Hello,

We fit out assembly halls, and one of our customers builds large machines at stations of different heights. They need a battery-driven scissor lift transfer cart that runs without rails, stops at a station and brings the load level with it. We would take about 30 a year.

The load is up to 2,500 kg on frames with a base of 2.0 x 1.5 m. It is often badly placed, at worst with all its weight on one quarter of the deck. The load surface must go down to 1.6 m or lower and up to 3.4 m or higher, with the full rise in two minutes. Light straps, pulling 1 kN each, are hooked on along both sides.

With everything that sticks out, the cart may be 3.5 m long and 2.4 m wide, and may weigh 6 t empty. It has to turn within a 6 m circle where aisles cross, and travel at 18 m/min or more on the level. The halls are dry and dusty, with concrete floors up to 15 mm out of true under one wheel.

A shift is eight hours with twelve runs of 60 m and one full lift on each. The cart charges overnight from the site's 48 V, 30 A chargers. Operators drive it by radio or by a plug-in pendant.

The lift must follow EN 1570-1. A burst hose must not drop the deck. With a flat battery, people must still be able to lower the deck and tow the cart away. Fitters must be able to work safely under the raised deck.

This is a mid-priced machine: sound and repairable, with no luxury. We expect a maker with the usual fabrication, machining and painting, and with foundries, forges, moulders, electronics firms and hydraulics and drive suppliers within reach.

Regards,
Projects office

**Design reasoning**

**What the off-centre load does**

The payload is 24.5 kN. I allow 5.0 t for the cart, so 7.5 t stands on the floor. The hardest case is all the payload on one quarter of the deck, about 740 mm along and 490 mm across from the middle. It sizes the wheels, the arms and the footprint.

**Two stages, because the cart is short**

The pivots sit 80 mm above a 600 mm chassis and 80 mm under the deck. Plate and mat add 26 mm, so the load surface stands at 786 mm plus the scissor's height. For 3.4 m the scissor must reach 2,614 mm.

A single stage would be simpler. My end rails, shoes and pivots take about 900 mm of length beyond the pins. At the 3.5 m limit that leaves an arm of about 2.7 m, if the surface is to come down to 1.6 m. It would stand at 74° on a base 0.8 m long, under a 2.0 m load.

Two stages of 2,100 mm arms reach the same height at 38°, on 1.64 m. They run from 9° to 45.3°, which puts the surface at 1,443 to 3,771 mm.

**Turning in a crossing, on a poor floor**

A steered axle with 40° of lock and a 2 m wheelbase needs a circle of about 8.4 m. I use two separately driven wheels at one end and two swivel castors at the other. The cart turns about the middle of the driven axle, and its far corner sweeps 2.69 m, a circle of 5.4 m.

Four rigidly mounted wheels could leave one driven wheel light in a dip. Springs would lean under a badly placed load. So the castors hang on a beam that rocks 1° each way on a central pin. With both castors swung inward, 15 mm takes 0.7°.

The beam is a closed box of S355, because the castors' 100 mm trail twists it. With the load at that end and the castors swung to one side, one of them bears about 2.7 t of its 3.5 t.

**Drive wheels**

With the load over one driven wheel and the castors trailing away from it, on a wheelbase of 2.1 m, that wheel carries (2,193 + 2,619)/2 + 2,500 × 492/1,500 = 3,226 kg. The bought 300 x 140 polyurethane tyre is rated at 3,300 kg.

Each wheel has a 1.5 kW motor and a 70:1 planetary reducer: 9.55 × 70 × 0.94 = 628 N m rated and 1,256 N m peak. Together the rated torques push with 8.4 kN, against about 2.2 kN of rolling resistance. Turning on the spot sets the peak: I estimate 850 N m a wheel to start it fully loaded on dry concrete. The reducer allows 1,400 N m for starting. At 1,500 rpm the cart runs at 20.2 m/min.

A spherical roller bearing on each side of the wheel keeps its load off the reducer. The wheel core is cast steel and the bearing housings are ductile iron. Both are sand-cast, since loose patterns suit 60 cores and 120 housings a year.

**Lifting from nearly flat**

Two cylinders push between the lower outer arms and the upper inner arms, so they open both stages. At 9° the deck moves 4.9 times as fast as the cylinders. Payload, deck and the arms' share come to about 39 kN, so each cylinder needs 39 × 4.9/2 = 96 kN. On a 100 mm bore that is 122 bar, or about 132 bar at the pump with friction.

One cylinder at that pressure would need a 141 mm bore, and it would stand in the middle, where the power pack goes. Two leave that room free.

The relief valve opens at 140 bar, or 110 kN a cylinder. The 56 mm rod would buckle at about 248 kN, even if the whole 2,010 mm were rod. The stroke from rest to top takes 12.4 L for the pair, so 8 L/min lifts in 93 s.

**Arms and joints**

The arms are S355 tube, 250 x 100 x 8. With the load on one quarter, an undriven arm takes about 24 kN at its end, 25 kN m at its middle hole and 85 MPa there. With the load centred, a driven arm bends less than the cylinder's whole moment about the pin between the stages, 110 kN × 0.42 m = 46 kN m, and even that would give only about 155 MPa.

The scissor's pins are hardened 42CrMo4 in greased bronze bushes. Most are 60 mm. The two between the driven frames bear an estimated 79 kN each and are 90 mm. Shim rings take up welding error, and the arms pass each other at 30 mm, as EN 1570-1 asks.

When down, the upper inner arms lie on blocks on the lower inner ones, at the lower centre pins. The weight then goes down through the lower arms and doesn't prise up the lift's base.

**Making thirty a year**

This volume doesn't pay for press tools. The chassis, base and deck are welded from sawn sections and laser-cut plate, mostly S235. Covers, cabinets and battery boxes are laser-cut sheet, folded where needed. Pins, bosses and rollers are turned.

Bosses are bored in line after welding. Lugs that the finished frames would close off are bored first, to 60.2 mm, and welded on a mandrel. Motors, reducers, castors, cylinders, valves, batteries and switchgear are bought.

**Power, cables and hoses**

Eight 6 V, 180 Ah blocks give 48 V and 8.6 kWh. They sit in two boxes that run out sideways on slides. At full rated current, a shift takes 2.3 kWh for travel, 1.2 for lifting and at most 1.9 for controls: 5.4 kWh.

Cables run in a tray low in the chassis and enter the two end cabinets through membrane plates. Only hoses go to the moving lift, in loops that follow the cylinders' feet.

Each end and each side has a fixed stop button, all four in one safety circuit. With buttons on one end and one side only, an operator elsewhere would have to rely on the radio or pendant.

**Putting it together and keeping it running**

The drives are built on the bench and bolted under the chassis, followed by the rocking beam and castors. Tray, cabinets and batteries come next. The lift's base goes down on twelve M20 bolts in 30 mm holes. The power pack, the lower frames, the upper frame, the cylinders and the last arms follow. The deck is lowered over its rollers through notches and pinned through holes in its rims.

For work underneath, two loose props block the lower rollers. Covers unscrew over the wheels, and a hatch reaches the rocking beam's grease nipple.

For towing, an eye of 20 mm plate is welded to the edge of the top plate at the castor end. The wheels also turn the reducers and motors: I allow 1.6 N m of friction at each motor, or 1.6 kN at the tyres, which makes 3.8 kN with the rolling resistance. If both brakes are left on, their 16 N m each hold back 2 × 16 × 70/0.94/0.15 = 15.9 kN more, and the pull is 19.7 kN. So the eye is sized for 20 kN, which gives 28 MPa beside its hole. With its brakes freed the cart can't stop itself, so it is towed on a rigid bar with a 22 mm pin, no faster than its own 20 m/min.

**Check against the brief**

- Payload of 2,500 kg: lifting force met by calculation at lift-off, the hardest point, with about 132 of 140 bar. That is close on estimated masses: deck and arms are to be weighed and the pressure measured, and if it falls short the relief valve must be set higher, which the cylinders' 210 bar allow. The quarter load on the driven frames and the deck tracks has to be worked out, then tested with the tyres.
- Load base: met, on a mat of 2,300 x 1,970 mm.
- Heights: met, 1,443 and 3,771 mm. The operator levels the deck with a station by eye; how closely is to be tested.
- Rise: met by calculation, 93 s.
- Straps: met. 1 kN at the tip of a 16 mm peg gives 112 MPa, and S235 yields at 235.
- Size: met, 3,128 x 2,096 mm over scanners and corner sensors.
- Mass: 5.0 t estimated; to be weighed.
- Turning circle: met, 5.4 m. The starting torque is to be tested.
- Speed: met, 20.2 m/min.
- Uneven floor: met, 15 mm takes 0.7° of the beam's 1°.
- Dust: the cabinets have door gaskets and membrane entries; their sealing is to be tested.
- Shift: 5.4 of 8.6 kWh; to be tested on aged batteries. A full charge at 30 A takes at least seven hours.
- Radio or pendant: met on the cart, with a receiver and a socket; the handsets are still to be chosen.
- EN 1570-1: the arm gap is 30 mm as drawn, with nothing in hand for welding error, so the arms must be set further apart; overload protection is missed above lift-off; the full assessment is to be done.
- Burst hose: a valve in each cylinder's port shuts at 7 L/min; to be tested.
- Flat battery: lowering is met, with a hand pull on the valve. Towing is met by calculation: two more pulls free the brakes, and the eye takes 20 kN against a pull of about 3.8 kN, which is to be measured.
- Work under the deck: props are provided; to be load-tested.
- Price: not costed.

Of these weak spots the tyre's margin and the deck's overhang stay open; the gap in the overload protection must go before release. The tyre has only 2% in hand with the worst load, and about 280 kg more in the cart would use that up. If the weighed wheel loads exceed its rating, a stronger tyre must be fitted. The relief valve guards against overload only at lift-off: it can't stop a load being added to a raised deck, and near the top it would lift far more than the rating. Sensors must detect an overload at every height, sound the alarms and leave the deck no movement but down; which sensors, where they sit and how they join the safety circuit has to be worked out, and their limits found by test. The model doesn't have them yet. At full height the deck overhangs its rollers by about 1.05 m. A load on that end's quarter then stands 0.31 m outside them and lifts at the deck's pivots, so tracks, pins and lugs must be calculated for it before release.

design.py (build123d, millimetres) builds the pieces and their assembly, and ends with product, the parts list, where each made piece names the folder of its shop programs. Its other words: bodies: what moves as one, the first standing still; joins: how the copies of a body hold; joints: a tree, each at 0 in the pose drawn; stops: copies that meet at the end of a range; loops: pins that close a linkage; couples: gears, screws, belts and cables; rolls: how it runs on the floor; cables: drawn only; order: each copy with the way it comes from, and how far; show: about six seconds of the product at work; along: threaded on before the wire is fixed; carries: the load of its use; yearly: how many are made in a year; spec: the ratings, loads, sizes and flows of such a product; drives: what moves each axis; tools: tool points with their payload; unit: two parts of one bought reducer or screw. Part 1 of 5:

FILE: design.py
"""Battery trackless transfer cart with a two-stage hydraulic scissor lift, rated 2.5 t."""

import functools
import math
from collections import defaultdict
from contextlib import contextmanager

from build123d import *


# ---- Chassis
LENGTH, WIDTH, TOP, HEM = 3000, 2000, 600, 80  # HEM: lower edge of the skirts
TOP_T, SKIRT_T = 10, 8
BAND = 470  # lower edge of the top band, and of the beams behind it
SIDE_BAY, END_BAY = 1000, 710
COVER_W, NARROW_W, COVER_H, COVER_T = 550, 172, 338, 2
COVER_X, NARROW_X, COVER_Y, COVER_Z = 1155, 666, 700, 301
COVER_LAP = 28  # cover over its window, with the screws half way
GIRDER = dict(w=200, h=120, wall=8, r=16)
BEAM = dict(w=80, h=120, wall=5, r=10)
GIRDER_Y, BULKHEAD_T, RIB_T, HAND_HOLE_D, HAND_HOLE_Y = 760, 10, 10, 200, 430
AXLE_X, TRACK_Y = 1000, 750  # half the wheelbase and half the track
LINER_T, LINER_BEND, CABINET_X = 8, 12, 1210  # CABINET_X: the cabinets' backs
TRAY_W, TRAY_H, TRAY_Z = 280, 30, 108  # cable tray
TRAY_BOLTS = [(e * (SIDE_BAY / 2 + BULKHEAD_T + 20), e * 90) for e in (-1, 1)]
LANE_PITCH, ENTRY_Z, ENTRY_L, ENTRY_W = 18, 136, 272, 36  # the cables lie side by side in lanes, and so pass the cabinets' entry plates
POWER_D, FEED_D, MOTOR_LEAD_D, SIGNAL_D, PULL_D, PULL_BEND = 11, 9, 12, 5, 5, 70  # cables, and Bowden cables with their bend radius
THROUGH_LANES = {"drive plus": (-1, FEED_D), "drive minus": (0, FEED_D), "multicore": (1, POWER_D), "near sensor": (-7, SIGNAL_D), "far sensor": (7, SIGNAL_D)}
LANES = {  # at each end: lane and diameter of every cable
    1: {**THROUGH_LANES, "battery plus": (-6, POWER_D), "pump plus": (-4, POWER_D), "pump minus": (-3, POWER_D), "valve": (-2, SIGNAL_D),
        "top switch": (2, SIGNAL_D), "down switch": (3, SIGNAL_D), "battery minus": (4, POWER_D), "stop button": (5, SIGNAL_D), "scanner": (6, SIGNAL_D)},
    -1: {**THROUGH_LANES, "scanner": (-6, SIGNAL_D), "near motor": (-5, MOTOR_LEAD_D), "near hall": (-4, SIGNAL_D), "near brake": (-3, SIGNAL_D), "near release": (-2, SIGNAL_D),
         "far release": (2, SIGNAL_D), "far brake": (3, SIGNAL_D), "far hall": (4, SIGNAL_D), "far motor": (5, MOTOR_LEAD_D), "near stop": (6, SIGNAL_D)}}
GLANDS = {name: (x, LANES[1][name][0] * LANE_PITCH) for name, x in (("pump plus", 640), ("pump minus", 680), ("valve", 600), ("top switch", 640), ("down switch", 680))}
PULL_GLAND = (-228, 0)  # for the cable of the hand lowering valve
POWER_GLANDS, SIGNAL_GLANDS = [*GLANDS.values()][:2], [*GLANDS.values()][2:] + [PULL_GLAND]  # M20 and M12 x 1.5 in the top plate
GAS_VENT, RIB_NOTCH = (110, 30), (60, 40)  # charging gas leaves by slots in the top plate, beside the batteries and not over them
GAS_VENTS = [(e * x, s * y) for x, y in ((580, 888), (280, 560)) for e in (-1, 1) for s in (-1, 1)]
HATCH_X, HATCH, HATCH_LAP, HATCH_SCREWS = 1152, (90, 200), 28, [(0, -114), (0, 114)]  # over the rocking beam's grease nipple
CLIP_X, CLIP_L, CLIP_H, CLIP_T, CLIP_PLAY = 1390, 100, 80, 10, 4
TOW_R, TOW_FOOT, TOW_T, TOW_HOLE = 30, 140, 20, 24  # towing eye, for a 22 mm pin
PAD, PAD_T = 60, 20  # tapped pads under the base bolts
SHEET_T = 3  # boxes, cabinets, tray and tank
PANEL_HOLE = 22.3
UNDER, INSIDE_X, INSIDE_Y = TOP - TOP_T, LENGTH / 2 - SKIRT_T, WIDTH / 2 - SKIRT_T
BEAM_L = 2 * GIRDER_Y - GIRDER["w"]
BEAM_X = [-INSIDE_X + BEAM["w"] / 2, -AXLE_X, -(SIDE_BAY + BULKHEAD_T) / 2, 0, (SIDE_BAY + BULKHEAD_T) / 2, INSIDE_X - BEAM["w"] / 2]
RIB_L = INSIDE_Y - GIRDER_Y - GIRDER["w"] / 2

# ---- Battery boxes, cabinets and what sits on the covers
BOX_L, BOX_H, BOX_Z = 950, 328, 110
BOX_W, BOX_PLUG_X = 380, 198
BOX_NOTCH_W, BOX_NOTCH_Z = 40, 300  # open to the rim, so that the plug lifts out with its leads
BOX_VENT, BOX_VENT_X, BOX_INLET_Z = (100, 20), [-280, -160, -40, 80], 50  # in the back wall: air comes in low, and gas leaves under the lid's eave
BOX_DRAIN_D, BOX_DRAINS = 12, [(x, y) for x in (-430, 430) for y in (-140, 140)]
BOX_LID_T, BOX_EAVE, LID_LUG, LID_LUG_T, LID_LUG_X = 6, 10, 30, 8, 400
LID_WASHER_D, LID_WASHER_T = 24, 2  # ISO 7093, M8
SLIDE_L, SLIDE_H, SLIDE_T, SLIDE_Z, SLIDE_PITCH = 406, 76, 19, 120, 140  # each box runs right out on two telescopic slides
SLIDE_BACK = 25  # a slide is longer than its box, and its middle lies so far behind the box's
SLIDE_HOLES, SLIDE_THREAD = [(k * SLIDE_PITCH, 0) for k in (-1, 0, 1)], 5  # the screws end with the threads, clear of the middle member
PACKING_T, PACKINGS = 2, 5  # leaves to a slide
PACKED = round(((SIDE_BAY - BOX_L) / 2 - SLIDE_T) / PACKING_T)  # so many lie behind it
BOX_PLUG, BOX_PLUG_L, BOX_PLUG_POLE, BOX_PLUG_SCREWS = (55, 80, 25), 55, 11, [(-14, 0), (14, 0)]
BLOCK, BLOCK_X, POST_Y, POST_H = (180, 260, 257), [-297, -99, 99, 297], 95, 22  # 6 V battery blocks
NUT_PAD, NUT_PAD_T, CLAMP_T, BLOCK_FRAME, BLOCK_GRIP = 40, 16, 15, (936, 366, 20), 2
FOAM, FOAM_SQUEEZE = (790, 20, 10), 3.5  # under the battery clamp
TAB_L, TAB_W, TAB_T, TAB_Z, TAB_EDGE = 60, 30, 4, (250, 445), 15
DOOR_W, DOOR_H, DOOR_Z = 696, 372, 278
CABINET_W, CABINET_H, CABINET_D = 686, 362, 282  # CABINET_D: from the back to the door
DOOR_FRAME_W, DOOR_FRAME_T, DOOR_GASKET_T, DOOR_SQUEEZE = 20, 6, 3, 1
SHELL_D = CABINET_D - DOOR_GASKET_T + DOOR_SQUEEZE - DOOR_FRAME_T
CABINET_BOLTS = [(a, z) for a in (-295, 295) for z in (195, 425)]  # across and above the floor
DOOR_SCREWS = [(a * (CABINET_W - DOOR_FRAME_W) / 2, DOOR_Z + b * (CABINET_H - DOOR_FRAME_W) / 2) for a in (-1, 0, 1) for b in (-1, 1)]
PANEL_W, PANEL_H, PANEL_T, PANEL_Z, PANEL_GAP = 620, 254, 5, 310, 12  # mounting plates
ALARM, HANDLE_PITCH = (-190, 220), 72
DOOR_GEAR = {"Stop button": (-240, 390), "Main switch": (-100, 390), "Reset button": (0, 390), "Charge display": (120, 390), "Pendant socket": (220, 390), "Aerial": (295, 410), "Charge socket": (240, 220)}
DRIVE_DOOR_GEAR = {"Stop button": DOOR_GEAR["Stop button"]}
FLANGED_GEAR, GEAR_FLANGE, GEAR_BOSS = ("Main switch", "Charge socket"), 72, 50  # these two are screwed to the door from behind
FLANGE_SCREWS, FLANGE_THREAD = [(x, y) for x in (-28, 28) for y in (-28, 28)], 8
SWITCH_STUDS, SOCKET_POLES, SOCKET_PILOT, STUD_DEEP = [(-18, 0), (18, 0)], [(-9, 0), (9, 0)], (0, -15), 60
COVER_GEAR = [("Stop button", 105), ("Lowering pull", 35), ("Brake pull", -35), ("Brake pull", -105)]  # above the middle of a narrow cover on the far side
SCANNER, SCANNER_SCREWS, SCANNER_LEAD = (537, 137), [(-20, 45), (20, 45)], (0, 58)
SENSOR, SENSOR_SCREWS, SENSOR_LEAD = (1355, 65), [(0, 120), (0, 200)], (0, 160)
LEAD_HOLE, PLUG_THREAD, PLUG_L, MOTOR_PLUG_L = 17, 8, 42, 70  # M12 plugs pass the covers
# Switchgear: place on its mounting plate, and its screws about that place
CONTROL_GEAR = [("Main fuse", -268, 310), ("Contactor", -210, 360), ("Contactor", -135, 330), ("Bus bar", -130, 215), ("Converter", -58, 365), ("PLC", 85, 385), ("Receiver", 235, 375), ("Terminal strip", 235, 260),
                ("Charge fuse", -222, 240), ("Converter fuse", -40, 240), ("Safety relay", 220, 208)]
DRIVE_GEAR = [("Motor controller", -170, 365), ("Motor controller", 170, 365), ("Bus bar", -110, 225), ("Bus bar", 110, 225), ("Terminal strip", 0, 280), ("Drive fuse", -215, 245), ("Drive fuse", 215, 245)]
BRANCH_FUSES = ("Charge fuse", "Converter fuse", "Drive fuse")
GEAR_SCREWS = {"Main fuse": [(0, -62), (0, 62)], "Contactor": [(0, -50), (0, 50)], "Bus bar": [(-58, 0), (58, 0)], "PLC": [(-72, 0), (72, 0)], "Receiver": [(0, -50), (0, 50)],
               "Terminal strip": [(-50, 0), (50, 0)], "Motor controller": [(x, y) for x in (-92, 92) for y in (-50, 50)], "Converter": [(0, -62), (0, 62)],
               "Safety relay": [(-56, 0), (56, 0)], **dict.fromkeys(BRANCH_FUSES, [(0, -40), (0, 40)])}
BATTERY_FUSE_SCREWS = [(y, x) for x, y in GEAR_SCREWS["Main fuse"]]
FOOT_T = 5  # feet of the switchgear
BOARD_L, BOARD_W, BOARD_T, BOARD_AT, STANDOFF_H = 160, 100, 1.6, (70, 265), 10
BOARD_HOLES = [(x, y) for x in (-75, 0, 75) for y in (-45, 45)]
BOARD_SUPPLY, BOARD_SAFE, BOARD_CHANNELS, BOARD_ROW = -62, -30, [-46, -14, 18, 50], 42  # terminals: inputs on the lower edge, outputs on the upper

# ---- Drive wheels, along the shaft from the middle of the wheel outward
WHEEL_D, WHEEL_W, CORE_D, HUB_D, HUB_L = 300, 140, 240, 110, 150
RIM_BORE, WEB_T, CORE_DRAFT = 200, 24, 4
TYRE_GRIP, TYRE_LEAD, TYRE_LEAD_L = 0.18, 0.6, 18  # the tyre is pressed on over a lead-in
SHAFT_D, COLLAR_D, STUB_D, STUB_END = 60, 70, 55, -222
HUB_BORE, HUB_GRIP, SEAT_SHORT = 62, 0.03, 1  # H7/n6; the seats end short of hub and bearing, so that the end disc clamps both
END_DISC_D, END_DISC_T, END_THREAD = 72, 15, 28
UNDERCUT_W, UNDERCUT_DEEP = 2.5, 0.3  # DIN 509, where a ground seat meets a shoulder
WHEEL_KEY, STUB_KEY, STUB_KEY_Z = (18, 11, 100, 7), (16, 10, 80, 6), -177  # DIN 6885: width, height, length, depth in the shaft
CHEEK_Z, CHEEK_T, CHEEK_R, CHEEK_TOP, CHEEK_W = 87, 20, 100, 275, 300
FACING, FACED_TO = 2, 105  # after welding each cheek is faced with its bore, so that housing and reducer stand square to the shaft
JIG_HOLE_D, JIG_HOLES = 8, [(x, y) for x in (-70, 70) for y in (130, 240)]  # they locate a cheek for welding and hold it for facing
HOUSING_SEAT = CHEEK_Z + CHEEK_T - FACING
SEAT_L, SEAT_W, SEAT_T, DRIVE_PAD_T, STAY_X, STAY_H, STAY_T = 420, 240, 20, 25, 110, 110, 12
SEAT_BOLTS = [(x, y) for x in (-185, 185) for y in (-55, 55)]
BEARING_D, BEARING_W, BEARING_Z, NIPPLE_Z = 110, 28, 96, 115  # 22212, greased by the groove in its outer ring
FLOAT = 1  # of the outer bearing, each way: its cheek stands that much closer to the wheel
SEAL_D, SEAL_W, SEAL_Z = 90, 10, 82  # DIN 3760, 70 x 90 x 10
SPIGOT_D, FLANGE_D, FLANGE_Z, FLANGE_PCD, CAP_T, CAP_D, CAP_H = 140, 190, 128, 165, 14, 120, 32
MOTOR_Z, MOTOR_L, MOTOR_D, MOTOR_PCD, MOTOR_SHAFT, BRAKE_L, BRAKE_PCD = -325, 215, 128, 145, 19, 48, 112
RATIO, MOTOR_RPM, MOTOR_NM, EFFICIENCY = 70, 1500, 9.55, 0.94  # to start a turn on the spot with full load, on dry concrete, takes about 850 N m a wheel

# ---- Rocking beam and twin-wheel castors
CASTOR_Y, CASTOR_H, CASTOR_D, CASTOR_W, CASTOR_TWIN, CASTOR_TRAIL = 720, 350, 270, 60, 70, 100  # CASTOR_TWIN: between the middles of its two wheels
CASTOR_PLATE, CASTOR_SEAT_T, CASTOR_BOLTS = (240, 260, 16), 20, [(x, y) for x in (-100, 100) for y in (-110, 110)]
ROCKER_Z, ROCKER_TOP, ROCKER_BELLY, ROCKER_L, ROCKER_T, ROCKER_W = 350, 444, 240, 2 * CASTOR_Y + CASTOR_PLATE[1], 20, 100
ROCKER_FLAT, ROCKER_LAND = dict(w=ROCKER_W - 2 * ROCKER_T, h=12), 8  # flats between the two plates close the box, set back for their fillet welds
HANGER_FOOT, BEARER = 600, dict(GIRDER, wall=10, r=20)  # long feet on a thick wall take the beam's twist when one castor meets a sill
STOP_Y, STOP_L, STOP_W, STOP_T = 770, 120, 60, 12

# ---- Pins, bushes and rollers
PIN_D, PIN_PLAY, PIN_TAIL = 60, 0.05, 16  # 60 f7 in H7
LUG_BORE = PIN_D + 0.2  # lugs are bored before they are welded, on a mandrel that keeps those of one axis in line to 0.2
BOSS_HOLE, BOSS_PLAY, BOSS_L = 110, 0.4, 110
BOSS_D = BOSS_HOLE - BOSS_PLAY
BUSH_D, BUSH_GRIP, BUSH_L, BUSH_FLANGE, BUSH_T = 70, 0.09, 45, 90, 4
BUSH_CLOSES = 0.1  # its bore closes to H7 as the bush is pressed in
BUSH_RING, RING_DEEP, GREASE_GROOVE, FEED_DEEP = 14, 1.5, 4, 1  # a groove leads grease from the bush's inner end to a ring behind its loaded edge
SIDE_PLAY, END_PLAY, TRACK_PLAY = 1, 0.2, 2  # between welded frames, between turned faces, and over a roller
WASHER_D, WASHER_T = 104, 4
GROOVE_D, GROOVE_W, GROOVE_EDGE = 57, 2.15, 5  # DIN 471, 60 x 2
STAGE_D, STAGE_BUSH_D, STAGE_BUSH_L, STAGE_FLANGE = 90, 100, 55, 112  # the two pins between the driven frames bear 79 kN each, four times the others' load
STAGE_HOLE, STAGE_WASHER_D, STAGE_SHIM_D = 130, 120, 110
STAGE_GROOVE = (86.5, 3.15, 6)  # DIN 471, 90 x 3
KEEPER_X, KEEPER_W, KEEPER_L, KEEPER_T, KEEPER_SLOT = 22, 28, 72, 8, 8.6
KEEPER_HOLES = [(KEEPER_X + KEEPER_W / 2, y) for y in (-24, 24)]
STAGE_KEEPER_HOLES = [(x + (STAGE_D - PIN_D) / 2, y) for x, y in KEEPER_HOLES]
ROLLER_D, SPACER_L, SPACER_D, SPACER_BORE = 110, 22, 80, 60.3
LUG_T, LUG_R, LUG_END = 25, 70, 100
SHIM_D, SHIM_T, SHIM_PLAY, ARM_SPACER_T = 75, 5.5, 0.5, 10  # rings go from one pack of a pin to the other, which takes up 5 a side between two weldments
GAP = BUSH_T + SIDE_PLAY
BOSS_GAP = ARM_SPACER_T + SHIM_T + SHIM_PLAY + BUSH_T  # the arms pass each other at 30, as EN 1570-1 asks
STAGE_BOSS_L = BOSS_L + ARM_SPACER_T  # its bushed boss also fills the spacer's room
PIVOT_LUG_T = LUG_T + SIDE_PLAY - SHIM_T - SHIM_PLAY
SCISSOR_GRIP = 2 * BOSS_L + BOSS_GAP + BUSH_T + END_PLAY + WASHER_T + SHIM_T
AXLE_GRIP = BOSS_L + SPACER_L + END_PLAY + BUSH_T + BUSH_L + WASHER_T
PIVOT_GRIP = BOSS_L + 2 * (GAP + LUG_T)

# ---- Scissor: u runs along an arm from the pin in its shoe, v across it, away from base or deck
ARM_L, ARM, ARM_OVER, ARM_CAP_T = 2100, dict(w=250, h=100, wall=8, r=12), 100, 6
ANGLE, ANGLE_CLOSED = 41.4, 9
OUTER_Y = 830
PIVOT_X, PIVOT_H = 1045, 80  # PIVOT_H: from the seat of the base, and from the deck plate
MITRE, MITRE_U, SHOE_T, SHOE_PLATE_T, SHOE_PLATE_L, SHOE_R = 60, 136, 20, 8, 484, 70
BRACE, BRACE_U, TOP_BRACE = dict(d=63.5, wall=5), 160, (400, 60)
TORQUE_TUBE, LOWER_TUBE, UPPER_TUBE = dict(d=159, wall=12), (140, 0), (1600, 0)
VENT_D, LOWER_VENT = 36, (170, 10)  # the torque tubes breathe through the arms
RING_PLAY = 1.2  # of the cylinder lugs on their tubes
LOWER_EYE, UPPER_EYE = (295, -45), (1420, -63)
INNER_Y = OUTER_Y - BOSS_L - BOSS_GAP
SPAN, RISE = ARM_L * math.cos(math.radians(ANGLE)), ARM_L * math.sin(math.radians(ANGLE))
PIVOT_Z = TOP + PIVOT_H
DECK_Z = PIVOT_Z + 2 * RISE + PIVOT_H  # underside of the deck plate

# ---- Cylinders and power pack
CYLINDER_Y, BARREL_D, ROD_D, BARREL_END = 490, 120, 56, 1075
BORE, CLOSED, STROKE, PISTON_L, BARREL_FLOOR = 100, 1210, 800, 80, 110
PISTON_HUB_D, PISTON_HUB_L = 70, 20  # the piston stops on its nut and its collar, so that its seals never reach a port
EYE_D, EYE_W, EYE_PLAY, PORTS, PORT_D = 130, 40, 0.5, (125, 980), 21  # G1/2 ports
BALL_D, BALL_W, EYE_RING_D, EYE_RING_W = 80, 44, 90, 36  # ISO 12240 spherical plain bearing GE60ES in each eye
EYE_SPACER_D, EYE_SPACER_T = 80, 10  # they bear on the ball alone, and leave the eye 5 degrees of tilt each way
RELIEF_BAR, FLOW = 140, 8  # it opens at 110% of the rated load, friction included; litres a minute
EYE_GRIP = BALL_W + 2 * (EYE_SPACER_T + EYE_PLAY + LUG_T)
TANK_Y, TANK_L, TANK_W, TANK_H, TANK_FLOOR_T, TANK_FOOT = 110, 560, 340, 160, 6, 70
LID_L, LID_W, LID_T, RIM_W, GASKET_T, GASKET_SQUEEZE = 620, 400, 10, 40, 2, 0.4
LID_BOLTS = [(x, y) for x in (-297, -99, 99, 297) for y in (-187, 187)] + [(-297, 0), (297, 0)]  # outside the walls
PUMP_MOTOR_AT, PUMP_MOTOR_D, PUMP_MOTOR_L, PUMP_AXIS = (25, 25), 180, 260, 130
PUMP_MOTOR_FEET = [(x, y) for x in (-80, 80) for y in (-104, 104)]
PUMP_L, PUMP_W, PUMP_SCREWS = 130, 90, [(0, -60), (0, 60)]
MANIFOLD_AT, MANIFOLD, MANIFOLD_BOLTS = (-185, -88), (90, 90, 170), [(-60, 0), (60, 0)]
TANK_BOSS, TANK_BOSS_T, DRAIN_AT, GLASS_AT = 30, 12, (0, 20), (90, 78)  # M16 x 1.5 in the near wall: along it, and above the floor
FILLER_AT, RETURN_AT, VENTS_AT = (205, -90), (-55, -130), [(20, -130), (-215, 115)]
SUCTION_AT = (PUMP_MOTOR_AT[0] - PUMP_MOTOR_L / 2 - 80, PUMP_MOTOR_AT[1])

# ---- Lift base and deck
FRAME_L, FRAME_W, RAIL_H = 2970, 1970, 180
RAIL = dict(w=70, h=RAIL_H, wall=10)
RIM = dict(w=RAIL_H, h=70, wall=9)
END_RAIL = dict(w=80, h=RAIL_H, wall=6, r=9)
GUARD = dict(w=40, h=40, wall=4, r=6)  # 55 clear of the arms
STRIP, STRIP_END, FENCE = dict(w=50, h=15), -380, dict(w=50, h=10)
NOTCH = (-1260, -1130)  # where the rollers go in
NOTCH_R = 12  # its corners in a deck track
TIE_X, TIE_W, TIE_T, TIE_BOLTS = (-150, 420), 120, 16, [-580, -400, 400, 580]
FOOT_Y, FOOT_W = 480, 100
BASE_HOLE, BASE_WASHER_D, BASE_WASHER_T = 30, 56, 10  # the M20 bolts float 5 each way
REST = dict(w=60, h=80)
GUSSET_X, GUSSET_T, GUSSET_H = 1140, 12, 125
LIFT_EYE_X, LIFT_EYE_Z, LIFT_EYE_BOLT_Z, LIFT_EYE_FOOT, LIFT_EYE_D, LIFT_EYE_T = [-1260, 0, 1260], 803, 743, 680, 72, 12
SWITCH_L, SWITCH_W, SWITCH_SCREWS, SWITCH_GAP = 55, 40, [(45, -12), (45, 12)], 5
DOWN_D, DOWN_L, DOWN_GAP, DOWN_NUT_T = 30, 60, 8, 5  # the down switch, M30 x 1.5, is set by its nuts to 2 inside its range, which is 6 at the deck
DOWN_BRACKET, DOWN_BRACKET_L, DOWN_HOLE = dict(w=65, h=130, wall=8), 50, 40
PROP, PROP_CAP_T = dict(w=50, h=100, wall=4, r=8), 8  # service props
POCKET, POCKET_L = dict(w=80, h=50, wall=7), 100  # for their heels
DECK_T, MAT_L, MAT_T, PIN_ACCESS = 6, 2300, 20, 62
DECK_TRACK, DECK_TRACK_Y = dict(w=150, h=75, wall=10), 545  # PFC 150 x 75; its web is drawn as thick as its flanges
TRACK_SHIM = dict(w=STRIP["w"], h=DECK_TRACK["w"] - 2 * DECK_TRACK["wall"] - STRIP["h"] - ROLLER_D - TRACK_PLAY)
PEG, PEG_L, PEG_X, PEG_Y = dict(d=16), 45, [-1350, 0, 1350], 970  # lashing pegs under the rim
DECK_RIB, CROSS_RIB, CROSS_RIB_X = dict(w=50, h=150, wall=4, r=8), dict(w=50, h=100, wall=4, r=8), [-960, -260, 440, 1140]
FRAME_IN = FRAME_L / 2 - END_RAIL["w"]
WEB_Y, FLANGE_Y = FRAME_W / 2 - RAIL["wall"], FRAME_W / 2 - RAIL["w"]
CROSS_RIB_L = 2 * (DECK_TRACK_Y - DECK_RIB["w"]) / 3
GUSSET_L = WEB_Y - (INNER_Y + PIVOT_GRIP / 2)
FOOT_X = FRAME_IN - TIE_W / 2
BASE_BOLTS = [(x, y) for x in TIE_X for y in TIE_BOLTS] + [(x, y) for x in (-FOOT_X, FOOT_X) for y in (-FOOT_Y, FOOT_Y)]
TANK_BOLTS = [(x, y) for x in ((TIE_X[0] - TIE_X[1]) / 2, (TIE_X[1] - TIE_X[0]) / 2) for y in (20 - TANK_FOOT - TANK_W / 2, TANK_W / 2 + TANK_FOOT - 20)]

CLEAR = {3: 3.4, 4: 4.5, 5: 5.5, 6: 6.6, 8: 9, 10: 11, 12: 13.5, 16: 17.5, 20: 22}  # clearance holes, ISO 273
STANDING = (Align.CENTER, Align.CENTER, Align.MIN)
HANGING = (Align.CENTER, Align.CENTER, Align.MAX)


# ---- Motion of the scissor
def cylinder_length(angle):
    """From pin to pin: both eyes turn about the stage pin that joins their arms."""
    lower, upper = (ARM_L - LOWER_EYE[0], -LOWER_EYE[1]), (ARM_L - UPPER_EYE[0], -UPPER_EYE[1])
    a, b = math.hypot(*lower), math.hypot(*upper)
    between = 2 * math.radians(angle) + math.atan2(lower[1], lower[0]) + math.atan2(upper[1], upper[0])
    return math.sqrt(a * a + b * b - 2 * a * b * math.cos(between))


def roller_x(angle):
    return PIVOT_X - ARM_L * math.cos(math.radians(angle))


CLOSED_SLOPE = math.radians(ANGLE_CLOSED)
ANGLE_OPEN = max(a / 100 for a in range(4000, 5000) if cylinder_length(a / 100) <= CLOSED + STROKE)
REST_H = ARM_L * math.sin(CLOSED_SLOPE) * math.cos(CLOSED_SLOPE) - ARM["w"]  # between the inner arms of the two stages, closed
DOWN_Z = PIVOT_Z + (TIE_X[1] - roller_x(ANGLE_CLOSED)) * math.tan(CLOSED_SLOPE) - ARM["w"] / 2 / math.cos(CLOSED_SLOPE) - DOWN_GAP  # the down switch looks up at the far outer arm
SWITCH_X = round(roller_x(ANGLE_OPEN) + ROLLER_D / 2 + SWITCH_GAP)  # the top switch faces the far lower roller
LEAD_X = {"top switch": SWITCH_X + SWITCH_L + PLUG_L + 30, "down switch": TIE_X[1] + 110}  # where each lead crosses the top plate
CLIP_REACH, CLIP_Y = 11, (480, 620, 770)  # from a lead to the screw of its clip, and the clips' places
LEAD_CLIPS = [(x - CLIP_REACH, y) for x in LEAD_X.values() for y in CLIP_Y]
PROP_L = round(FRAME_IN + roller_x(ANGLE) - BOSS_D / 2) - 2 * PROP_CAP_T - POCKET["wall"]


# ---- Sketches and features that many pieces share
def grid(length, width):
    return [(x, y) for x in (-length / 2, length / 2) for y in (-width / 2, width / 2)]


def ring_of(pcd, count, start=0):
    return [(pcd / 2 * math.cos(math.radians(start + 360 * k / count)), pcd / 2 * math.sin(math.radians(start + 360 * k / count))) for k in range(count)]


def moved(points, to=(0, 0), turn=0):
    c, s = math.cos(math.radians(turn)), math.sin(math.radians(turn))
    return [(to[0] + x * c - y * s, to[1] + x * s + y * c) for x, y in points]


def pierce(d, points):
    """Round holes in the sketch being drawn."""
    with Locations(*points):
        Circle(d / 2, mode=Mode.SUBTRACT)


def belted(*rounds):
    """The outline drawn tight round circles (x, y, radius), counter-clockwise; radius 0 is a corner."""
    ways = [math.atan2(b[1] - a[1], b[0] - a[0]) - math.acos((a[2] - b[2]) / math.dist(a[:2], b[:2])) for a, b in zip(rounds, rounds[1:] + rounds[:1])]
    on = lambda c, way: (c[0] + c[2] * math.cos(way), c[1] + c[2] * math.sin(way))
    with BuildSketch() as outline:
        with BuildLine():
            for k, c in enumerate(rounds):
                if c[2]:
                    ThreePointArc(on(c, ways[k - 1]), on(c, ways[k - 1] + (ways[k] - ways[k - 1]) % math.tau / 2), on(c, ways[k]))
                Line(on(c, ways[k]), on(rounds[(k + 1) % len(rounds)], ways[k]))
        make_face()
    return outline.sketch


def folded_u(width, height, t, r=SHEET_T):
    """Section of sheet folded up twice, with an inside radius r."""
    with BuildSketch() as u:
        with Locations((0, height)):
            RectangleRounded(width, 2 * height, r + t)
            RectangleRounded(width - 2 * t, 2 * (height - t), r, mode=Mode.SUBTRACT)
            Rectangle(width, height, align=(Align.CENTER, Align.MIN), mode=Mode.SUBTRACT)
    return u.sketch


def section(kind, w=0, h=0, wall=0, r=0, d=0):
    """A stock section: box, tube and bar about their middle, angle from its corner, channel from its back."""
    with BuildSketch() as s:
        if kind == "box":
            RectangleRounded(w, h, r)
            RectangleRounded(w - 2 * wall, h - 2 * wall, r - wall, mode=Mode.SUBTRACT)
        elif kind == "tube":
            Circle(d / 2)
            Circle(d / 2 - wall, mode=Mode.SUBTRACT)
        elif kind == "round":
            Circle(d / 2)
        elif kind == "angle":
            Polygon((0, 0), (w, 0), (w, wall), (wall, wall), (wall, h), (0, h), align=None)
        elif kind == "channel":
            Polygon((-w / 2, 0), (w / 2, 0), (w / 2, h), (w / 2 - wall, h), (w / 2 - wall, wall), (wall - w / 2, wall), (wall - w / 2, h), (-w / 2, h), align=None)
        else:
            Rectangle(w, h)
    return s.sketch


def sawn(kind, sizes, start, end, mitres=(0, 0), bevels=(0, 0)):
    """A length of stock along x. A mitre leans an end toward +x on the +y side, a bevel on the +z side."""
    with BuildPart() as bar:
        extrude(Plane.YZ.offset(start - 300) * section(kind, **sizes), amount=end - start + 600)
        for x, way, mitre, bevel in zip((start, end), (1, -1), mitres, bevels):
            split(bisect_by=Plane((x, 0, 0), z_dir=Vector(1, -math.tan(math.radians(mitre)), -math.tan(math.radians(bevel))) * way))
    return bar.part


def turned(*profile):
    """A body of revolution about z through (radius, z) corners."""
    with BuildPart() as body:
        with BuildSketch(Plane.XZ):
            with BuildLine():
                Polyline(*profile, close=True)
            make_face()
        revolve(axis=Axis.Z)
    return body.part


def flat(length, width, t, *holes):
    """A rectangular plate on z = 0, with holes as (diameter, points)."""
    with BuildPart() as plate:
        with BuildSketch():
            Rectangle(length, width)
            for d, points in holes:
                pierce(d, points)
        extrude(amount=t)
    return plate.part


def washer(d, hole, t):
    with BuildPart() as disc:
        with BuildSketch():
            Circle(d / 2)
            pierce(hole, [(0, 0)])
        extrude(amount=t)
    return disc.part


def bore(d, points, plane, depth):
    """Holes from a plane into the piece being built, against the plane's normal."""
    for x, y in points:
        add(Solid.make_cylinder(d / 2, depth, Plane(plane.from_local_coords((x, y, 0)), z_dir=-plane.z_dir)), mode=Mode.SUBTRACT)


# ---- Chassis: a weldment of two box girders, cross beams, bulkheads and skirts
def cover_screws(width):
    return grid(width - COVER_LAP, COVER_H - COVER_LAP)


def window(x, width):
    """The opening behind a cover, and the cover's tapped holes, in the sketch being drawn."""
    with Locations((x, COVER_Z)):
        RectangleRounded(width - 2 * COVER_LAP, COVER_H - 2 * COVER_LAP, 10, mode=Mode.SUBTRACT)
    pierce(8, moved(cover_screws(width), (x, COVER_Z)))


TABS = [(s * (SIDE_BAY / 2 + TAB_EDGE), z, 90 + 90 * s) for s in (-1, 1) for z in TAB_Z] + [(0, BAND + TAB_EDGE, 270)]  # bolt, and the way that the tab points


def make_top_plate():
    with BuildPart() as plate:
        with BuildSketch():
            Rectangle(LENGTH, WIDTH)
            with Locations((HATCH_X, 0)):
                RectangleRounded(*HATCH, 15, mode=Mode.SUBTRACT)
            with Locations(*GAS_VENTS):
                RectangleRounded(*GAS_VENT, 10, mode=Mode.SUBTRACT)
            for d, points in ((CLEAR[20], BASE_BOLTS), (20, POWER_GLANDS), (12, SIGNAL_GLANDS), (8, moved(HATCH_SCREWS, (HATCH_X, 0))), (5, LEAD_CLIPS)):
                pierce(d, points)
        extrude(amount=TOP_T)
    return plate.part


def make_hatch():
    with BuildPart() as hatch:
        with BuildSketch():
            RectangleRounded(HATCH[0] + HATCH_LAP, HATCH[1] + 2 * HATCH_LAP, 8)
            pierce(CLEAR[8], HATCH_SCREWS)
        extrude(amount=COVER_T)
    return hatch.part


def make_side_plate():
    with BuildPart() as plate:
        with BuildSketch():
            with Locations((0, HEM)):
                Rectangle(LENGTH, UNDER - HEM, align=(Align.CENTER, Align.MIN))
                Rectangle(SIDE_BAY, BAND - HEM, align=(Align.CENTER, Align.MIN), mode=Mode.SUBTRACT)
            for s in (-1, 1):
                window(s * COVER_X, COVER_W)
                window(s * NARROW_X, NARROW_W)
            pierce(8, [tab[:2] for tab in TABS])
        extrude(amount=SKIRT_T)
    return plate.part


def make_end_plate():
    with BuildPart() as plate:
        with BuildSketch():
            with Locations((0, HEM)):
                Rectangle(2 * INSIDE_Y, UNDER - HEM, align=(Align.CENTER, Align.MIN))
                Rectangle(END_BAY, BAND - HEM, align=(Align.CENTER, Align.MIN), mode=Mode.SUBTRACT)
            for s in (-1, 1):
                window(s * COVER_Y, COVER_W)
        extrude(amount=SKIRT_T)
    return plate.part


def make_girder():
    return sawn("box", GIRDER, -INSIDE_X, INSIDE_X)


def make_cross_beam():
    return sawn("box", BEAM, -BEAM_L / 2, BEAM_L / 2)


def make_rocker_bearer():
    return sawn("box", BEARER, -BEAM_L / 2, BEAM_L / 2)


def make_girder_rib():
    with BuildPart() as rib:
        with BuildSketch():
            Rectangle(RIB_L, UNDER - BAND)
            with Locations((0, (UNDER - BAND) / 2)):  # gas passes under the top plate
                RectangleRounded(RIB_NOTCH[0], 2 * RIB_NOTCH[1], 15, mode=Mode.SUBTRACT)
        extrude(amount=RIB_T)
    return rib.part


def make_bolt_pad():
    return flat(PAD, PAD, PAD_T, (20, [(0, 0)]))


def make_bulkhead():
    with BuildPart() as plate:
        with BuildSketch():
            with Locations((0, HEM)):
                Rectangle(2 * INSIDE_Y, BAND - HEM, align=(Align.CENTER, Align.MIN))
            with Locations((0, TRAY_Z)):  # the cable way
                RectangleRounded(TRAY_W + 30, 110, 10, align=(Align.CENTER, Align.MIN), mode=Mode.SUBTRACT)
            pierce(HAND_HOLE_D, [(y, (HEM + BAND) / 2) for y in (-HAND_HOLE_Y, HAND_HOLE_Y)])
            pierce(CLEAR[6], [p for s in (-1, 1) for p in moved(SLIDE_HOLES, (s * (WIDTH - BOX_W) / 2, BOX_Z + SLIDE_Z))])
        extrude(amount=BULKHEAD_T)
    return plate.part


def make_cable_tray():
    with BuildPart() as tray:
        extrude(Plane.YZ * folded_u(TRAY_W, TRAY_H, SHEET_T), amount=CABINET_X - LINER_T / 2, both=True)
        bore(CLEAR[10], TRAY_BOLTS, Plane.XY.offset(SHEET_T), SHEET_T)
    return tray.part


def make_bay_liner():
    """Its back stands under z = 0, and y is the height above the floor."""
    with BuildPart() as liner:
        extrude(Plane((0, BAND, -LINER_T), x_dir=(1, 0, 0), z_dir=(0, -1, 0)) * folded_u(END_BAY + 2 * LINER_T, INSIDE_X - CABINET_X + LINER_T, LINER_T, LINER_BEND), amount=BAND - HEM)
        with BuildSketch():
            with Locations((0, ENTRY_Z)):
                RectangleRounded(TRAY_W + 10, 2 * (ENTRY_Z - TRAY_Z), 6)
        extrude(amount=-LINER_T, mode=Mode.SUBTRACT)
        bore(8, CABINET_BOLTS, Plane.XY, LINER_T)
    return liner.part


def make_slide_packing():
    """As many lie behind the slide as the welded bay needs, and the rest under the screws' heads, so that the screws always reach equally far."""
    return flat(SLIDE_L - 2 * SLIDE_BACK, SLIDE_H, PACKING_T, (CLEAR[6], SLIDE_HOLES))


def make_drive_pad():
    return flat(SEAT_L, SEAT_W, DRIVE_PAD_T, (16, SEAT_BOLTS))


def make_rocker_hanger():
    with BuildPart() as hanger:
        with BuildSketch():
            add(belted((0, 0, LUG_R), (BAND - ROCKER_Z, -HANGER_FOOT / 2, 0), (BAND - ROCKER_Z, HANGER_FOOT / 2, 0)))
            pierce(LUG_BORE, [(0, 0)])
            pierce(8, KEEPER_HOLES)
        extrude(amount=LUG_T)
    return hanger.part


def make_rocker_stop():
    return flat(STOP_L, STOP_W, STOP_T)


def make_base_clip():
    with BuildPart() as clip:
        with BuildSketch() as outline:
            Rectangle(CLIP_L, CLIP_H, align=(Align.CENTER, Align.MIN))
            fillet(outline.vertices().group_by(Axis.Y)[-1], 10)
        extrude(amount=CLIP_T)
    return clip.part


def make_towing_eye():
    """Its back lies on x = 0, against the edge of the top plate."""
    with BuildPart() as eye:
        with BuildSketch():
            add(belted((TOW_R, 0, TOW_R), (0, TOW_FOOT / 2, 0), (0, -TOW_FOOT / 2, 0)))
            pierce(TOW_HOLE, [(TOW_R, 0)])
        extrude(amount=TOW_T)
    return eye.part


# ---- Covers, doors and cabinets
def cover(width, *holes):
    with BuildPart() as sheet:
        with BuildSketch():
            RectangleRounded(width, COVER_H, 4)
            for d, points in ((CLEAR[8], cover_screws(width)), *holes):
                pierce(d, points)
        extrude(amount=COVER_T)
    return sheet.part


def make_side_cover():
    at = (SENSOR[0] - COVER_X, SENSOR[1] - COVER_Z)
    return cover(COVER_W, (CLEAR[5], moved(SENSOR_SCREWS, at)), (LEAD_HOLE, moved([SENSOR_LEAD], at)))


def make_end_cover():
    return cover(COVER_W)


def make_scanner_cover():
    at = (SCANNER[0] - COVER_Y, SCANNER[1] - COVER_Z)
    return cover(COVER_W, (CLEAR[5], moved(SCANNER_SCREWS, at)), (LEAD_HOLE, moved([SCANNER_LEAD], at)))


def make_narrow_cover():
    return cover(NARROW_W)


def make_stop_cover():
    return cover(NARROW_W, (PANEL_HOLE, [(0, z) for _, z in COVER_GEAR]))  # on the far side


def make_button_cover():
    return cover(NARROW_W, (PANEL_HOLE, [(0, COVER_GEAR[0][1])]))  # on the near side


def make_cabinet():
    """Back, roof and floor in one; the back lies on z = 0, and y is the height above the floor."""
    with BuildPart() as shell:
        extrude(Plane((0, DOOR_Z, 0), x_dir=(0, 1, 0), z_dir=(1, 0, 0)) * folded_u(CABINET_H, SHELL_D, SHEET_T), amount=CABINET_W / 2 - SHEET_T, both=True)
        bore(CLEAR[8], CABINET_BOLTS, Plane.XY.offset(SHEET_T), SHEET_T)
        with BuildSketch():
            with Locations((0, ENTRY_Z)):
                RectangleRounded(ENTRY_L, ENTRY_W, 6)
        extrude(amount=SHEET_T, mode=Mode.SUBTRACT)
    return shell.part


def end_wall(width, height, *holes):
    """It closes the end of a folded U."""
    with BuildPart() as wall:
        with BuildSketch() as outline:
            Rectangle(width, height, align=(Align.CENTER, Align.MIN))
            fillet(outline.vertices().group_by(Axis.Y)[0], 2 * SHEET_T)
            for d, points in holes:
                pierce(d, points)
        extrude(amount=SHEET_T)
    return wall.part


def make_cabinet_side():
    return end_wall(CABINET_H, SHELL_D)


def door_ring(t, hole):
    with BuildPart() as ring:
        with BuildSketch():
            with Locations((0, DOOR_Z)):
                Rectangle(CABINET_W, CABINET_H)
                RectangleRounded(CABINET_W - 2 * DOOR_FRAME_W, CABINET_H - 2 * DOOR_FRAME_W, 10, mode=Mode.SUBTRACT)
            pierce(hole, DOOR_SCREWS)
        extrude(amount=t)
    return ring.part


def make_door_frame():
    return door_ring(DOOR_FRAME_T, 5)  # seam-welded all round to the cabinet


def make_door_gasket():
    return door_ring(DOOR_GASKET_T, CLEAR[5])  # closed-cell EPDM


def mounting_plate(gear, *holes):
    with BuildPart() as plate:
        with BuildSketch():
            with Locations((0, PANEL_Z)):
                RectangleRounded(PANEL_W, PANEL_H, 5)
            pierce(CLEAR[8], CABINET_BOLTS)
            for d, points in (*((5, moved(GEAR_SCREWS[name], (a, z))) for name, a, z in gear), *holes):
                pierce(d, points)
        extrude(amount=PANEL_T)
    return plate.part


def make_control_plate():
    return mounting_plate(CONTROL_GEAR, (3, moved(BOARD_HOLES, BOARD_AT)))


def make_drive_plate():
    return mounting_plate(DRIVE_GEAR)


def door(devices):
    with BuildPart() as sheet:
        with BuildSketch():
            with Locations((0, DOOR_Z)):
                RectangleRounded(DOOR_W, DOOR_H, 4)
            pierce(CLEAR[5], DOOR_SCREWS + [(0, DOOR_Z + s * HANDLE_PITCH / 2) for s in (-1, 1)])
            pierce(PANEL_HOLE, [ALARM, *(at for name, at in devices.items() if name not in FLANGED_GEAR)])
            for at in (at for name, at in devices.items() if name in FLANGED_GEAR):
                pierce(GEAR_BOSS + 0.5, [at])
                pierce(CLEAR[5], moved(FLANGE_SCREWS, at))
        extrude(amount=COVER_T)
    return sheet.part


def make_drive_door():
    return door(DRIVE_DOOR_GEAR)


def make_control_door():
    return door(DOOR_GEAR)


def make_relay_board():
    with BuildPart() as board:
        with BuildSketch():
            Rectangle(BOARD_L, BOARD_W)
            pierce(3.2, BOARD_HOLES)
        extrude(amount=BOARD_T)
    return board.part


# ---- Battery boxes
LID_SCREWS = grid(2 * LID_LUG_X, BOX_W - 2 * SHEET_T - LID_LUG)


def lead_notch(grown=0):
    """About the middle of its round bottom, up to the rim."""
    with BuildSketch() as notch:
        Circle(BOX_NOTCH_W / 2 + grown)
        Rectangle(BOX_NOTCH_W + 2 * grown, BOX_H - BOX_NOTCH_Z, align=(Align.CENTER, Align.MIN))
    return notch.sketch


def make_battery_box():
    with BuildPart() as box:
        extrude(Plane.YZ * folded_u(BOX_W, BOX_H, SHEET_T), amount=BOX_L / 2 - SHEET_T, both=True)
        with BuildSketch(Plane.XZ.offset(-BOX_W / 2)):
            with Locations((BOX_PLUG_X, BOX_NOTCH_Z)):
                add(lead_notch())
            with Locations(*[(x, BOX_H) for x in BOX_VENT_X]):
                RectangleRounded(BOX_VENT[0], 2 * BOX_VENT[1], 4)
            with Locations(*[(x, BOX_INLET_Z) for x in BOX_VENT_X]):
                RectangleRounded(*BOX_VENT, 4)
        extrude(amount=SHEET_T, mode=Mode.SUBTRACT)
        bore(BOX_DRAIN_D, BOX_DRAINS, Plane.XY.offset(SHEET_T), SHEET_T)
    return box.part


def make_battery_lid():
    """An insulating sheet over posts, fuse and plug: flush with the box's face, with eaves at the back and the ends"""
    with BuildPart() as lid:
        with BuildSketch():
            with Locations((0, BOX_EAVE / 2)):
                RectangleRounded(BOX_L + BOX_EAVE, BOX_W + BOX_EAVE, 3)
            pierce(10, LID_SCREWS)  # with room for it to grow when warm
        extrude(amount=BOX_LID_T)
    return lid.part


def make_lid_lug():
    return flat(LID_LUG, LID_LUG, LID_LUG_T, (8, [(0, 0)]))


def make_battery_box_end():
    return end_wall(BOX_W, BOX_H, (CLEAR[6], moved(SLIDE_HOLES, (0, SLIDE_Z))))


LEDGE_X = BOX_L / 2 - SHEET_T - NUT_PAD / 2


def make_nut_pad():
    return flat(NUT_PAD, NUT_PAD, NUT_PAD_T, (10, [(0, 0)]))


def make_battery_frame():
    """Firm polyethylene foam on the floor of the box: it grips the blocks, and gives as their cases vary and swell."""
    with BuildPart() as plate:
        with BuildSketch():
            Rectangle(*BLOCK_FRAME[:2])
            with Locations(*[(x, 0) for x in BLOCK_X]):
                RectangleRounded(BLOCK[0] - BLOCK_GRIP, BLOCK[1] - BLOCK_GRIP, 10, mode=Mode.SUBTRACT)
            pierce(2 * BOX_DRAIN_D, BOX_DRAINS)
        extrude(amount=BLOCK_FRAME[2])
    return plate.part


def make_battery_clamp():
    return flat(2 * LEDGE_X + 32, NUT_PAD, CLAMP_T, (CLEAR[10], [(-LEDGE_X, 0), (LEDGE_X, 0)]), (5, BATTERY_FUSE_SCREWS + moved(BOX_PLUG_SCREWS, (BOX_PLUG_X, 0))))


def make_battery_foam():
    return flat(*FOAM)


def make_box_tab():
    with BuildPart() as tab:
        with BuildSketch():
            with Locations((TAB_L / 2 - 12, 0)):
                RectangleRounded(TAB_L, TAB_W, 8)
            pierce(CLEAR[8], [(0, 0)])
        extrude(amount=TAB_T)
    return tab.part


# ---- Drive wheel, along z from the middle of the wheel outward
FLANGE_HOLES = ring_of(FLANGE_PCD, 4)
BEARING_END = BEARING_Z + BEARING_W
STUB_Z, SHAFT_END, STUB_FIT = -BEARING_END - 8, BEARING_END - SEAT_SHORT, STUB_D - 0.08  # 55 e8: it has room to tilt as the shaft bends
SHAFT_GROOVE = BEARING_END + 0.15  # behind the inner bearing
SLEEVE_BORE, SLEEVE_L = SHAFT_D + 0.06, BEARING_Z - HUB_L / 2
KEYWAY_TO = HUB_BORE / 2 + WHEEL_KEY[1] - WHEEL_KEY[3] + 0.4
SHAFT_KEYS = [(WHEEL_KEY, HUB_BORE, 0), (STUB_KEY, STUB_D, STUB_KEY_Z)]


def make_bracket_seat():
    return flat(SEAT_L, SEAT_W, SEAT_T, (CLEAR[16], SEAT_BOLTS))


def make_bracket_cheek():
    with BuildPart() as cheek:
        with BuildSketch():
            add(belted((0, 0, CHEEK_R), (CHEEK_W / 2, CHEEK_TOP, 0), (-CHEEK_W / 2, CHEEK_TOP, 0)))
            pierce(SPIGOT_D, [(0, 0)])
            pierce(12, FLANGE_HOLES)
            pierce(JIG_HOLE_D, JIG_HOLES)
        extrude(amount=CHEEK_T)
        with Locations((0, FACED_TO, CHEEK_T)):  # the housing's seat
            Box(CHEEK_W, FACED_TO + CHEEK_R, FACING, align=(Align.CENTER, Align.MAX, Align.MAX), mode=Mode.SUBTRACT)
    return cheek.part


def make_bracket_stay():
    return flat(2 * CHEEK_Z - FLOAT, STAY_H, STAY_T)


def core_recess():
    """The cast hollow between hub and rim on the +z side, with its draft and fillets, in (radius, z)."""
    top = HUB_L / 2 + 5
    lean = (top - WEB_T / 2) * math.tan(math.radians(CORE_DRAFT))
    with BuildSketch() as recess:
        Polygon((HUB_D / 2 + lean, WEB_T / 2), (RIM_BORE / 2 - lean, WEB_T / 2), (RIM_BORE / 2, top), (HUB_D / 2, top), align=None)
        fillet(recess.vertices().group_by(Axis.Y)[0], 10)
    return recess.sketch


def make_wheel_core():
    r, out, hub, rim, step = HUB_BORE / 2, CORE_D / 2, HUB_L / 2, WHEEL_W / 2, (HUB_D + RIM_BORE) / 4
    lead = out - TYRE_LEAD / 2
    with BuildPart() as core:
        add(turned((r + 1, -hub), (step, -hub), (step, -rim), (lead - 1, -rim), (lead, 1 - rim), (lead, TYRE_LEAD_L - rim), (out, TYRE_LEAD_L - rim),
                   (out, rim - 1), (out - 1, rim), (step, rim), (step, hub), (r + 1, hub), (r, hub - 1), (r, 1 - hub)))
        for plane in (Plane.XZ, Plane.XZ.rotated((180, 0, 0))):
            revolve(plane * core_recess(), Axis.Z, mode=Mode.SUBTRACT)
        Box(KEYWAY_TO, WHEEL_KEY[0], HUB_L, align=(Align.MIN, Align.CENTER, Align.CENTER), mode=Mode.SUBTRACT)
    return core.part


def make_wheel_tread():
    """A bought press-on tyre: polyurethane of 93 Shore A, bonded to its steel band."""
    with BuildPart() as tread:
        with BuildSketch(Plane.XZ) as ring:
            with Locations((WHEEL_D / 2, 0)):
                Rectangle((WHEEL_D - CORE_D + TYRE_GRIP) / 2, WHEEL_W, align=(Align.MAX, Align.CENTER))
            fillet(ring.vertices().group_by(Axis.X)[-1], 6)
        revolve(axis=Axis.Z)
    return tread.part

def make_wheel_shaft():
    """It steps down both ways from the collar, on which the inner seal runs; each bearing goes on from its own end."""
    r, seat, collar, stub, hub, groove = SHAFT_D / 2, (HUB_BORE + HUB_GRIP) / 2, COLLAR_D / 2, STUB_FIT / 2, HUB_L / 2, -SHAFT_GROOVE
    with BuildPart() as shaft:
        add(turned((0, STUB_END), (stub - 1, STUB_END), (stub, STUB_END + 1),
                   (stub, STUB_Z - UNDERCUT_W), (stub - UNDERCUT_DEEP, STUB_Z - UNDERCUT_W), (stub - UNDERCUT_DEEP, STUB_Z), (r - 1, STUB_Z), (r, STUB_Z + 1),
                   (r, groove - GROOVE_W), (GROOVE_D / 2, groove - GROOVE_W), (GROOVE_D / 2, groove), (r, groove),
                   (r, -BEARING_Z - UNDERCUT_W), (r - UNDERCUT_DEEP, -BEARING_Z - UNDERCUT_W), (r - UNDERCUT_DEEP, -BEARING_Z), (collar - 1, -BEARING_Z), (collar, 1 - BEARING_Z),
                   (collar, -hub), (seat - UNDERCUT_DEEP, -hub), (seat - UNDERCUT_DEEP, UNDERCUT_W - hub), (seat, UNDERCUT_W - hub),
                   (seat, hub - SEAT_SHORT - 1), (r, hub - SEAT_SHORT), (r, SHAFT_END - 1), (r - 1, SHAFT_END), (0, SHAFT_END)))
        for (width, _, length, depth), d, z in SHAFT_KEYS:
            with BuildSketch(Plane.YZ.offset(d / 2 - depth)):
                with Locations((0, z)):
                    SlotOverall(length, width, rotation=90)
            extrude(amount=depth + 1, mode=Mode.SUBTRACT)
        bore(16, [(0, 0)], Plane.XY.offset(SHAFT_END), END_THREAD)
        bore(14, [(0, 0)], Plane.XY.offset(SHAFT_END), END_THREAD + 6)
    return shaft.part


def make_end_disc():
    return washer(END_DISC_D, CLEAR[16], END_DISC_T)


def make_seal_sleeve():
    r, top = SLEEVE_BORE / 2, SLEEVE_L
    return turned((r + 0.5, 0), (COLLAR_D / 2 - 1, 0), (COLLAR_D / 2, 1), (COLLAR_D / 2, top - 1), (COLLAR_D / 2 - 1, top), (r + 0.5, top), (r, top - 0.5), (r, 0.5))


HOUSING_OUTSIDE = [(SPIGOT_D / 2 - 1.05, SEAL_Z - 3), (SPIGOT_D / 2 - 0.05, SEAL_Z - 2), (SPIGOT_D / 2 - 0.05, HOUSING_SEAT), (FLANGE_D / 2, HOUSING_SEAT), (FLANGE_D / 2, FLANGE_Z)]
HOUSING_INSIDE = [(BEARING_D / 2 + 1, FLANGE_Z), (BEARING_D / 2, FLANGE_Z - 1), (BEARING_D / 2, BEARING_Z), (BEARING_D / 2 - 5, BEARING_Z), (BEARING_D / 2 - 5, BEARING_Z - 2),
                  (SEAL_D / 2 + 1, BEARING_Z - 2), (SEAL_D / 2, BEARING_Z - 3), (SEAL_D / 2, SEAL_Z), (COLLAR_D / 2 + 3, SEAL_Z), (COLLAR_D / 2 + 3, SEAL_Z - 3)]
NIPPLE_SEAT = Plane((*ring_of(FLANGE_D, 1, 45)[0], NIPPLE_Z), x_dir=(0, 0, 1), z_dir=(1, 1, 0))
NIPPLE_WAY = (FLANGE_D - BEARING_D) / 2 + 1


def make_bearing_housing():
    with BuildPart() as housing:
        add(turned(*HOUSING_OUTSIDE, *HOUSING_INSIDE))
        bore(CLEAR[12], FLANGE_HOLES, Plane.XY.offset(FLANGE_Z), 30)
        bore(10, [(0, 0)], NIPPLE_SEAT, NIPPLE_THREAD)
        bore(GREASE_D, [(0, 0)], NIPPLE_SEAT, NIPPLE_WAY)
    return housing.part


CAP_OUTSIDE = [(BEARING_D / 2 - 0.55, BEARING_END + 2 * FLOAT), (BEARING_D / 2 - 0.05, BEARING_END + 2 * FLOAT + 0.5), (BEARING_D / 2 - 0.05, FLANGE_Z), (FLANGE_D / 2, FLANGE_Z), (FLANGE_D / 2, FLANGE_Z + CAP_T)]
CAP_RECESS = (BEARING_D / 2 - 6, FLANGE_Z + CAP_H - 6)


def make_bearing_cap():
    """It stops short of the outer ring, so that this bearing floats."""
    with BuildPart() as cap:
        add(turned(*CAP_OUTSIDE, (CAP_D / 2, FLANGE_Z + CAP_T), (CAP_D / 2, FLANGE_Z + CAP_H - 2), (CAP_D / 2 - 2, FLANGE_Z + CAP_H), (0, FLANGE_Z + CAP_H),
                   (0, CAP_RECESS[1]), CAP_RECESS, (CAP_RECESS[0], CAP_OUTSIDE[0][1])))
        bore(CLEAR[12], FLANGE_HOLES, Plane.XY.offset(FLANGE_Z + CAP_T), CAP_T)
    return cap.part


# ---- Rocking beam: a closed box, since the castors' trail and drag twist it
ROCKER_HEEL = ROCKER_L / 2 - CASTOR_PLATE[1]  # the inner edge of a castor's seat
BELLY_SLOPE = math.degrees(math.atan2(CASTOR_H - ROCKER_BELLY, ROCKER_HEEL))
BELLY_L, COVER_L = math.hypot(CASTOR_H - ROCKER_BELLY, ROCKER_HEEL), ROCKER_L - ROCKER_LAND
ROCKER_RIB_H = ROCKER_TOP - ROCKER_LAND - ROCKER_FLAT["h"] - CASTOR_H - CASTOR_SEAT_T


def make_rocker_plate():
    end, top, sole = ROCKER_L / 2, ROCKER_TOP - ROCKER_Z, CASTOR_H - ROCKER_Z
    half = [(ROCKER_HEEL, sole), (ROCKER_HEEL, sole + CASTOR_SEAT_T), (end, sole + CASTOR_SEAT_T), (end, top)]
    with BuildPart() as plate:
        with BuildSketch():
            Polygon((0, ROCKER_BELLY - ROCKER_Z), *half, *[(-x, y) for x, y in reversed(half)], align=None)
            pierce(BOSS_HOLE, [(0, 0)])
        extrude(amount=ROCKER_T)
    return plate.part


def make_rocker_cover():
    return sawn("rect", ROCKER_FLAT, -COVER_L / 2, COVER_L / 2)


def make_rocker_belly():
    """It rises from the middle of the beam to the edge of a castor's seat."""
    return sawn("rect", ROCKER_FLAT, 0, BELLY_L, bevels=(BELLY_SLOPE, BELLY_SLOPE))


def make_rocker_rib():
    """A diaphragm on each edge of a castor's seat; its hole vents the box."""
    return flat(ROCKER_FLAT["w"], ROCKER_RIB_H, ROCKER_FLAT["h"], (ROCKER_FLAT["h"], [(0, 0)]))


def make_castor_seat():
    return flat(*CASTOR_PLATE[:2], CASTOR_SEAT_T, (16, CASTOR_BOLTS))


# ---- Pins, bosses, bushes and rollers, along z from the face that carries the keeper
def boss(d, hole, length):
    r, out = d / 2, (hole - BOSS_PLAY) / 2
    return turned((r + 1, 0), (out - 1, 0), (out, 1), (out, length - 1), (out - 1, length), (r + 1, length), (r, length - 1), (r, 1))


KEEPER_THREAD = 16


def keeper_boss(d, hole, screws):
    with BuildPart() as part:
        add(boss(d, hole, BOSS_L))
        bore(8, screws, Plane.XY.rotated((180, 0, 0)), KEEPER_THREAD)
        bore(6.8, screws, Plane.XY.rotated((180, 0, 0)), KEEPER_THREAD + 4)
    return part.part


def make_pin_boss():
    return keeper_boss(PIN_D, BOSS_HOLE, KEEPER_HOLES)


def make_stage_pin_boss():
    return keeper_boss(STAGE_D, STAGE_HOLE, STAGE_KEEPER_HOLES)


def make_bush_boss():
    return boss(BUSH_D, BOSS_HOLE, BOSS_L)


def make_stage_bush_boss():
    return boss(STAGE_BUSH_D, STAGE_HOLE, STAGE_BOSS_L)


def bush(d, seat, length, flange):
    """The flange stands on z = 0, the body goes down."""
    r, out = (d + BUSH_CLOSES) / 2, (seat + BUSH_GRIP) / 2
    with BuildPart() as part:
        add(turned((r + 0.5, -length), (out - 0.5, -length), (out, 1.5 - length), (out, 0), (flange / 2, 0), (flange / 2, BUSH_T), (r + 0.5, BUSH_T), (r, BUSH_T - 0.5), (r, 0.5 - length)))
        with Locations((0, 0, -BUSH_RING)):  # the grease ring, and the groove that feeds it
            Cylinder(r + RING_DEEP, GREASE_GROOVE, mode=Mode.SUBTRACT)
            Box(r + FEED_DEEP, GREASE_GROOVE, length - BUSH_RING, align=(Align.MIN, Align.CENTER, Align.MAX), mode=Mode.SUBTRACT)
    return part.part


def make_bush():
    return bush(PIN_D, BUSH_D, BUSH_L, BUSH_FLANGE)


def make_stage_bush():
    return bush(STAGE_D, STAGE_BUSH_D, STAGE_BUSH_L, STAGE_FLANGE)


GROOVE = (GROOVE_D, GROOVE_W, GROOVE_EDGE)
PINS = {  # diameter, grip, the groove of a circlip that follows it, and where the grease comes out
    "scissor": (PIN_D, SCISSOR_GRIP, GROOVE, 1.5 * BOSS_L + BOSS_GAP), "stage": (STAGE_D, SCISSOR_GRIP, STAGE_GROOVE, 2 * BOSS_L + BOSS_GAP - STAGE_BOSS_L / 2),
    "axle": (PIN_D, AXLE_GRIP, GROOVE, AXLE_GRIP - WASHER_T - BUSH_L + BUSH_RING), "pivot": (PIN_D, PIVOT_GRIP, None, PIVOT_GRIP / 2), "eye": (PIN_D, EYE_GRIP, None, EYE_GRIP / 2)}
GREASE_D, GREASE_CROSS, NIPPLE_THREAD = 9, 5, 9


def pin_end(kind):
    _, grip, groove, _ = PINS[kind]
    return grip + (END_PLAY + sum(groove[1:]) if groove else GROOVE_EDGE)


def keeper_shift(kind):
    """One keeper serves all pins: on a thicker one it stands further out."""
    return (PINS[kind][0] - PIN_D) / 2
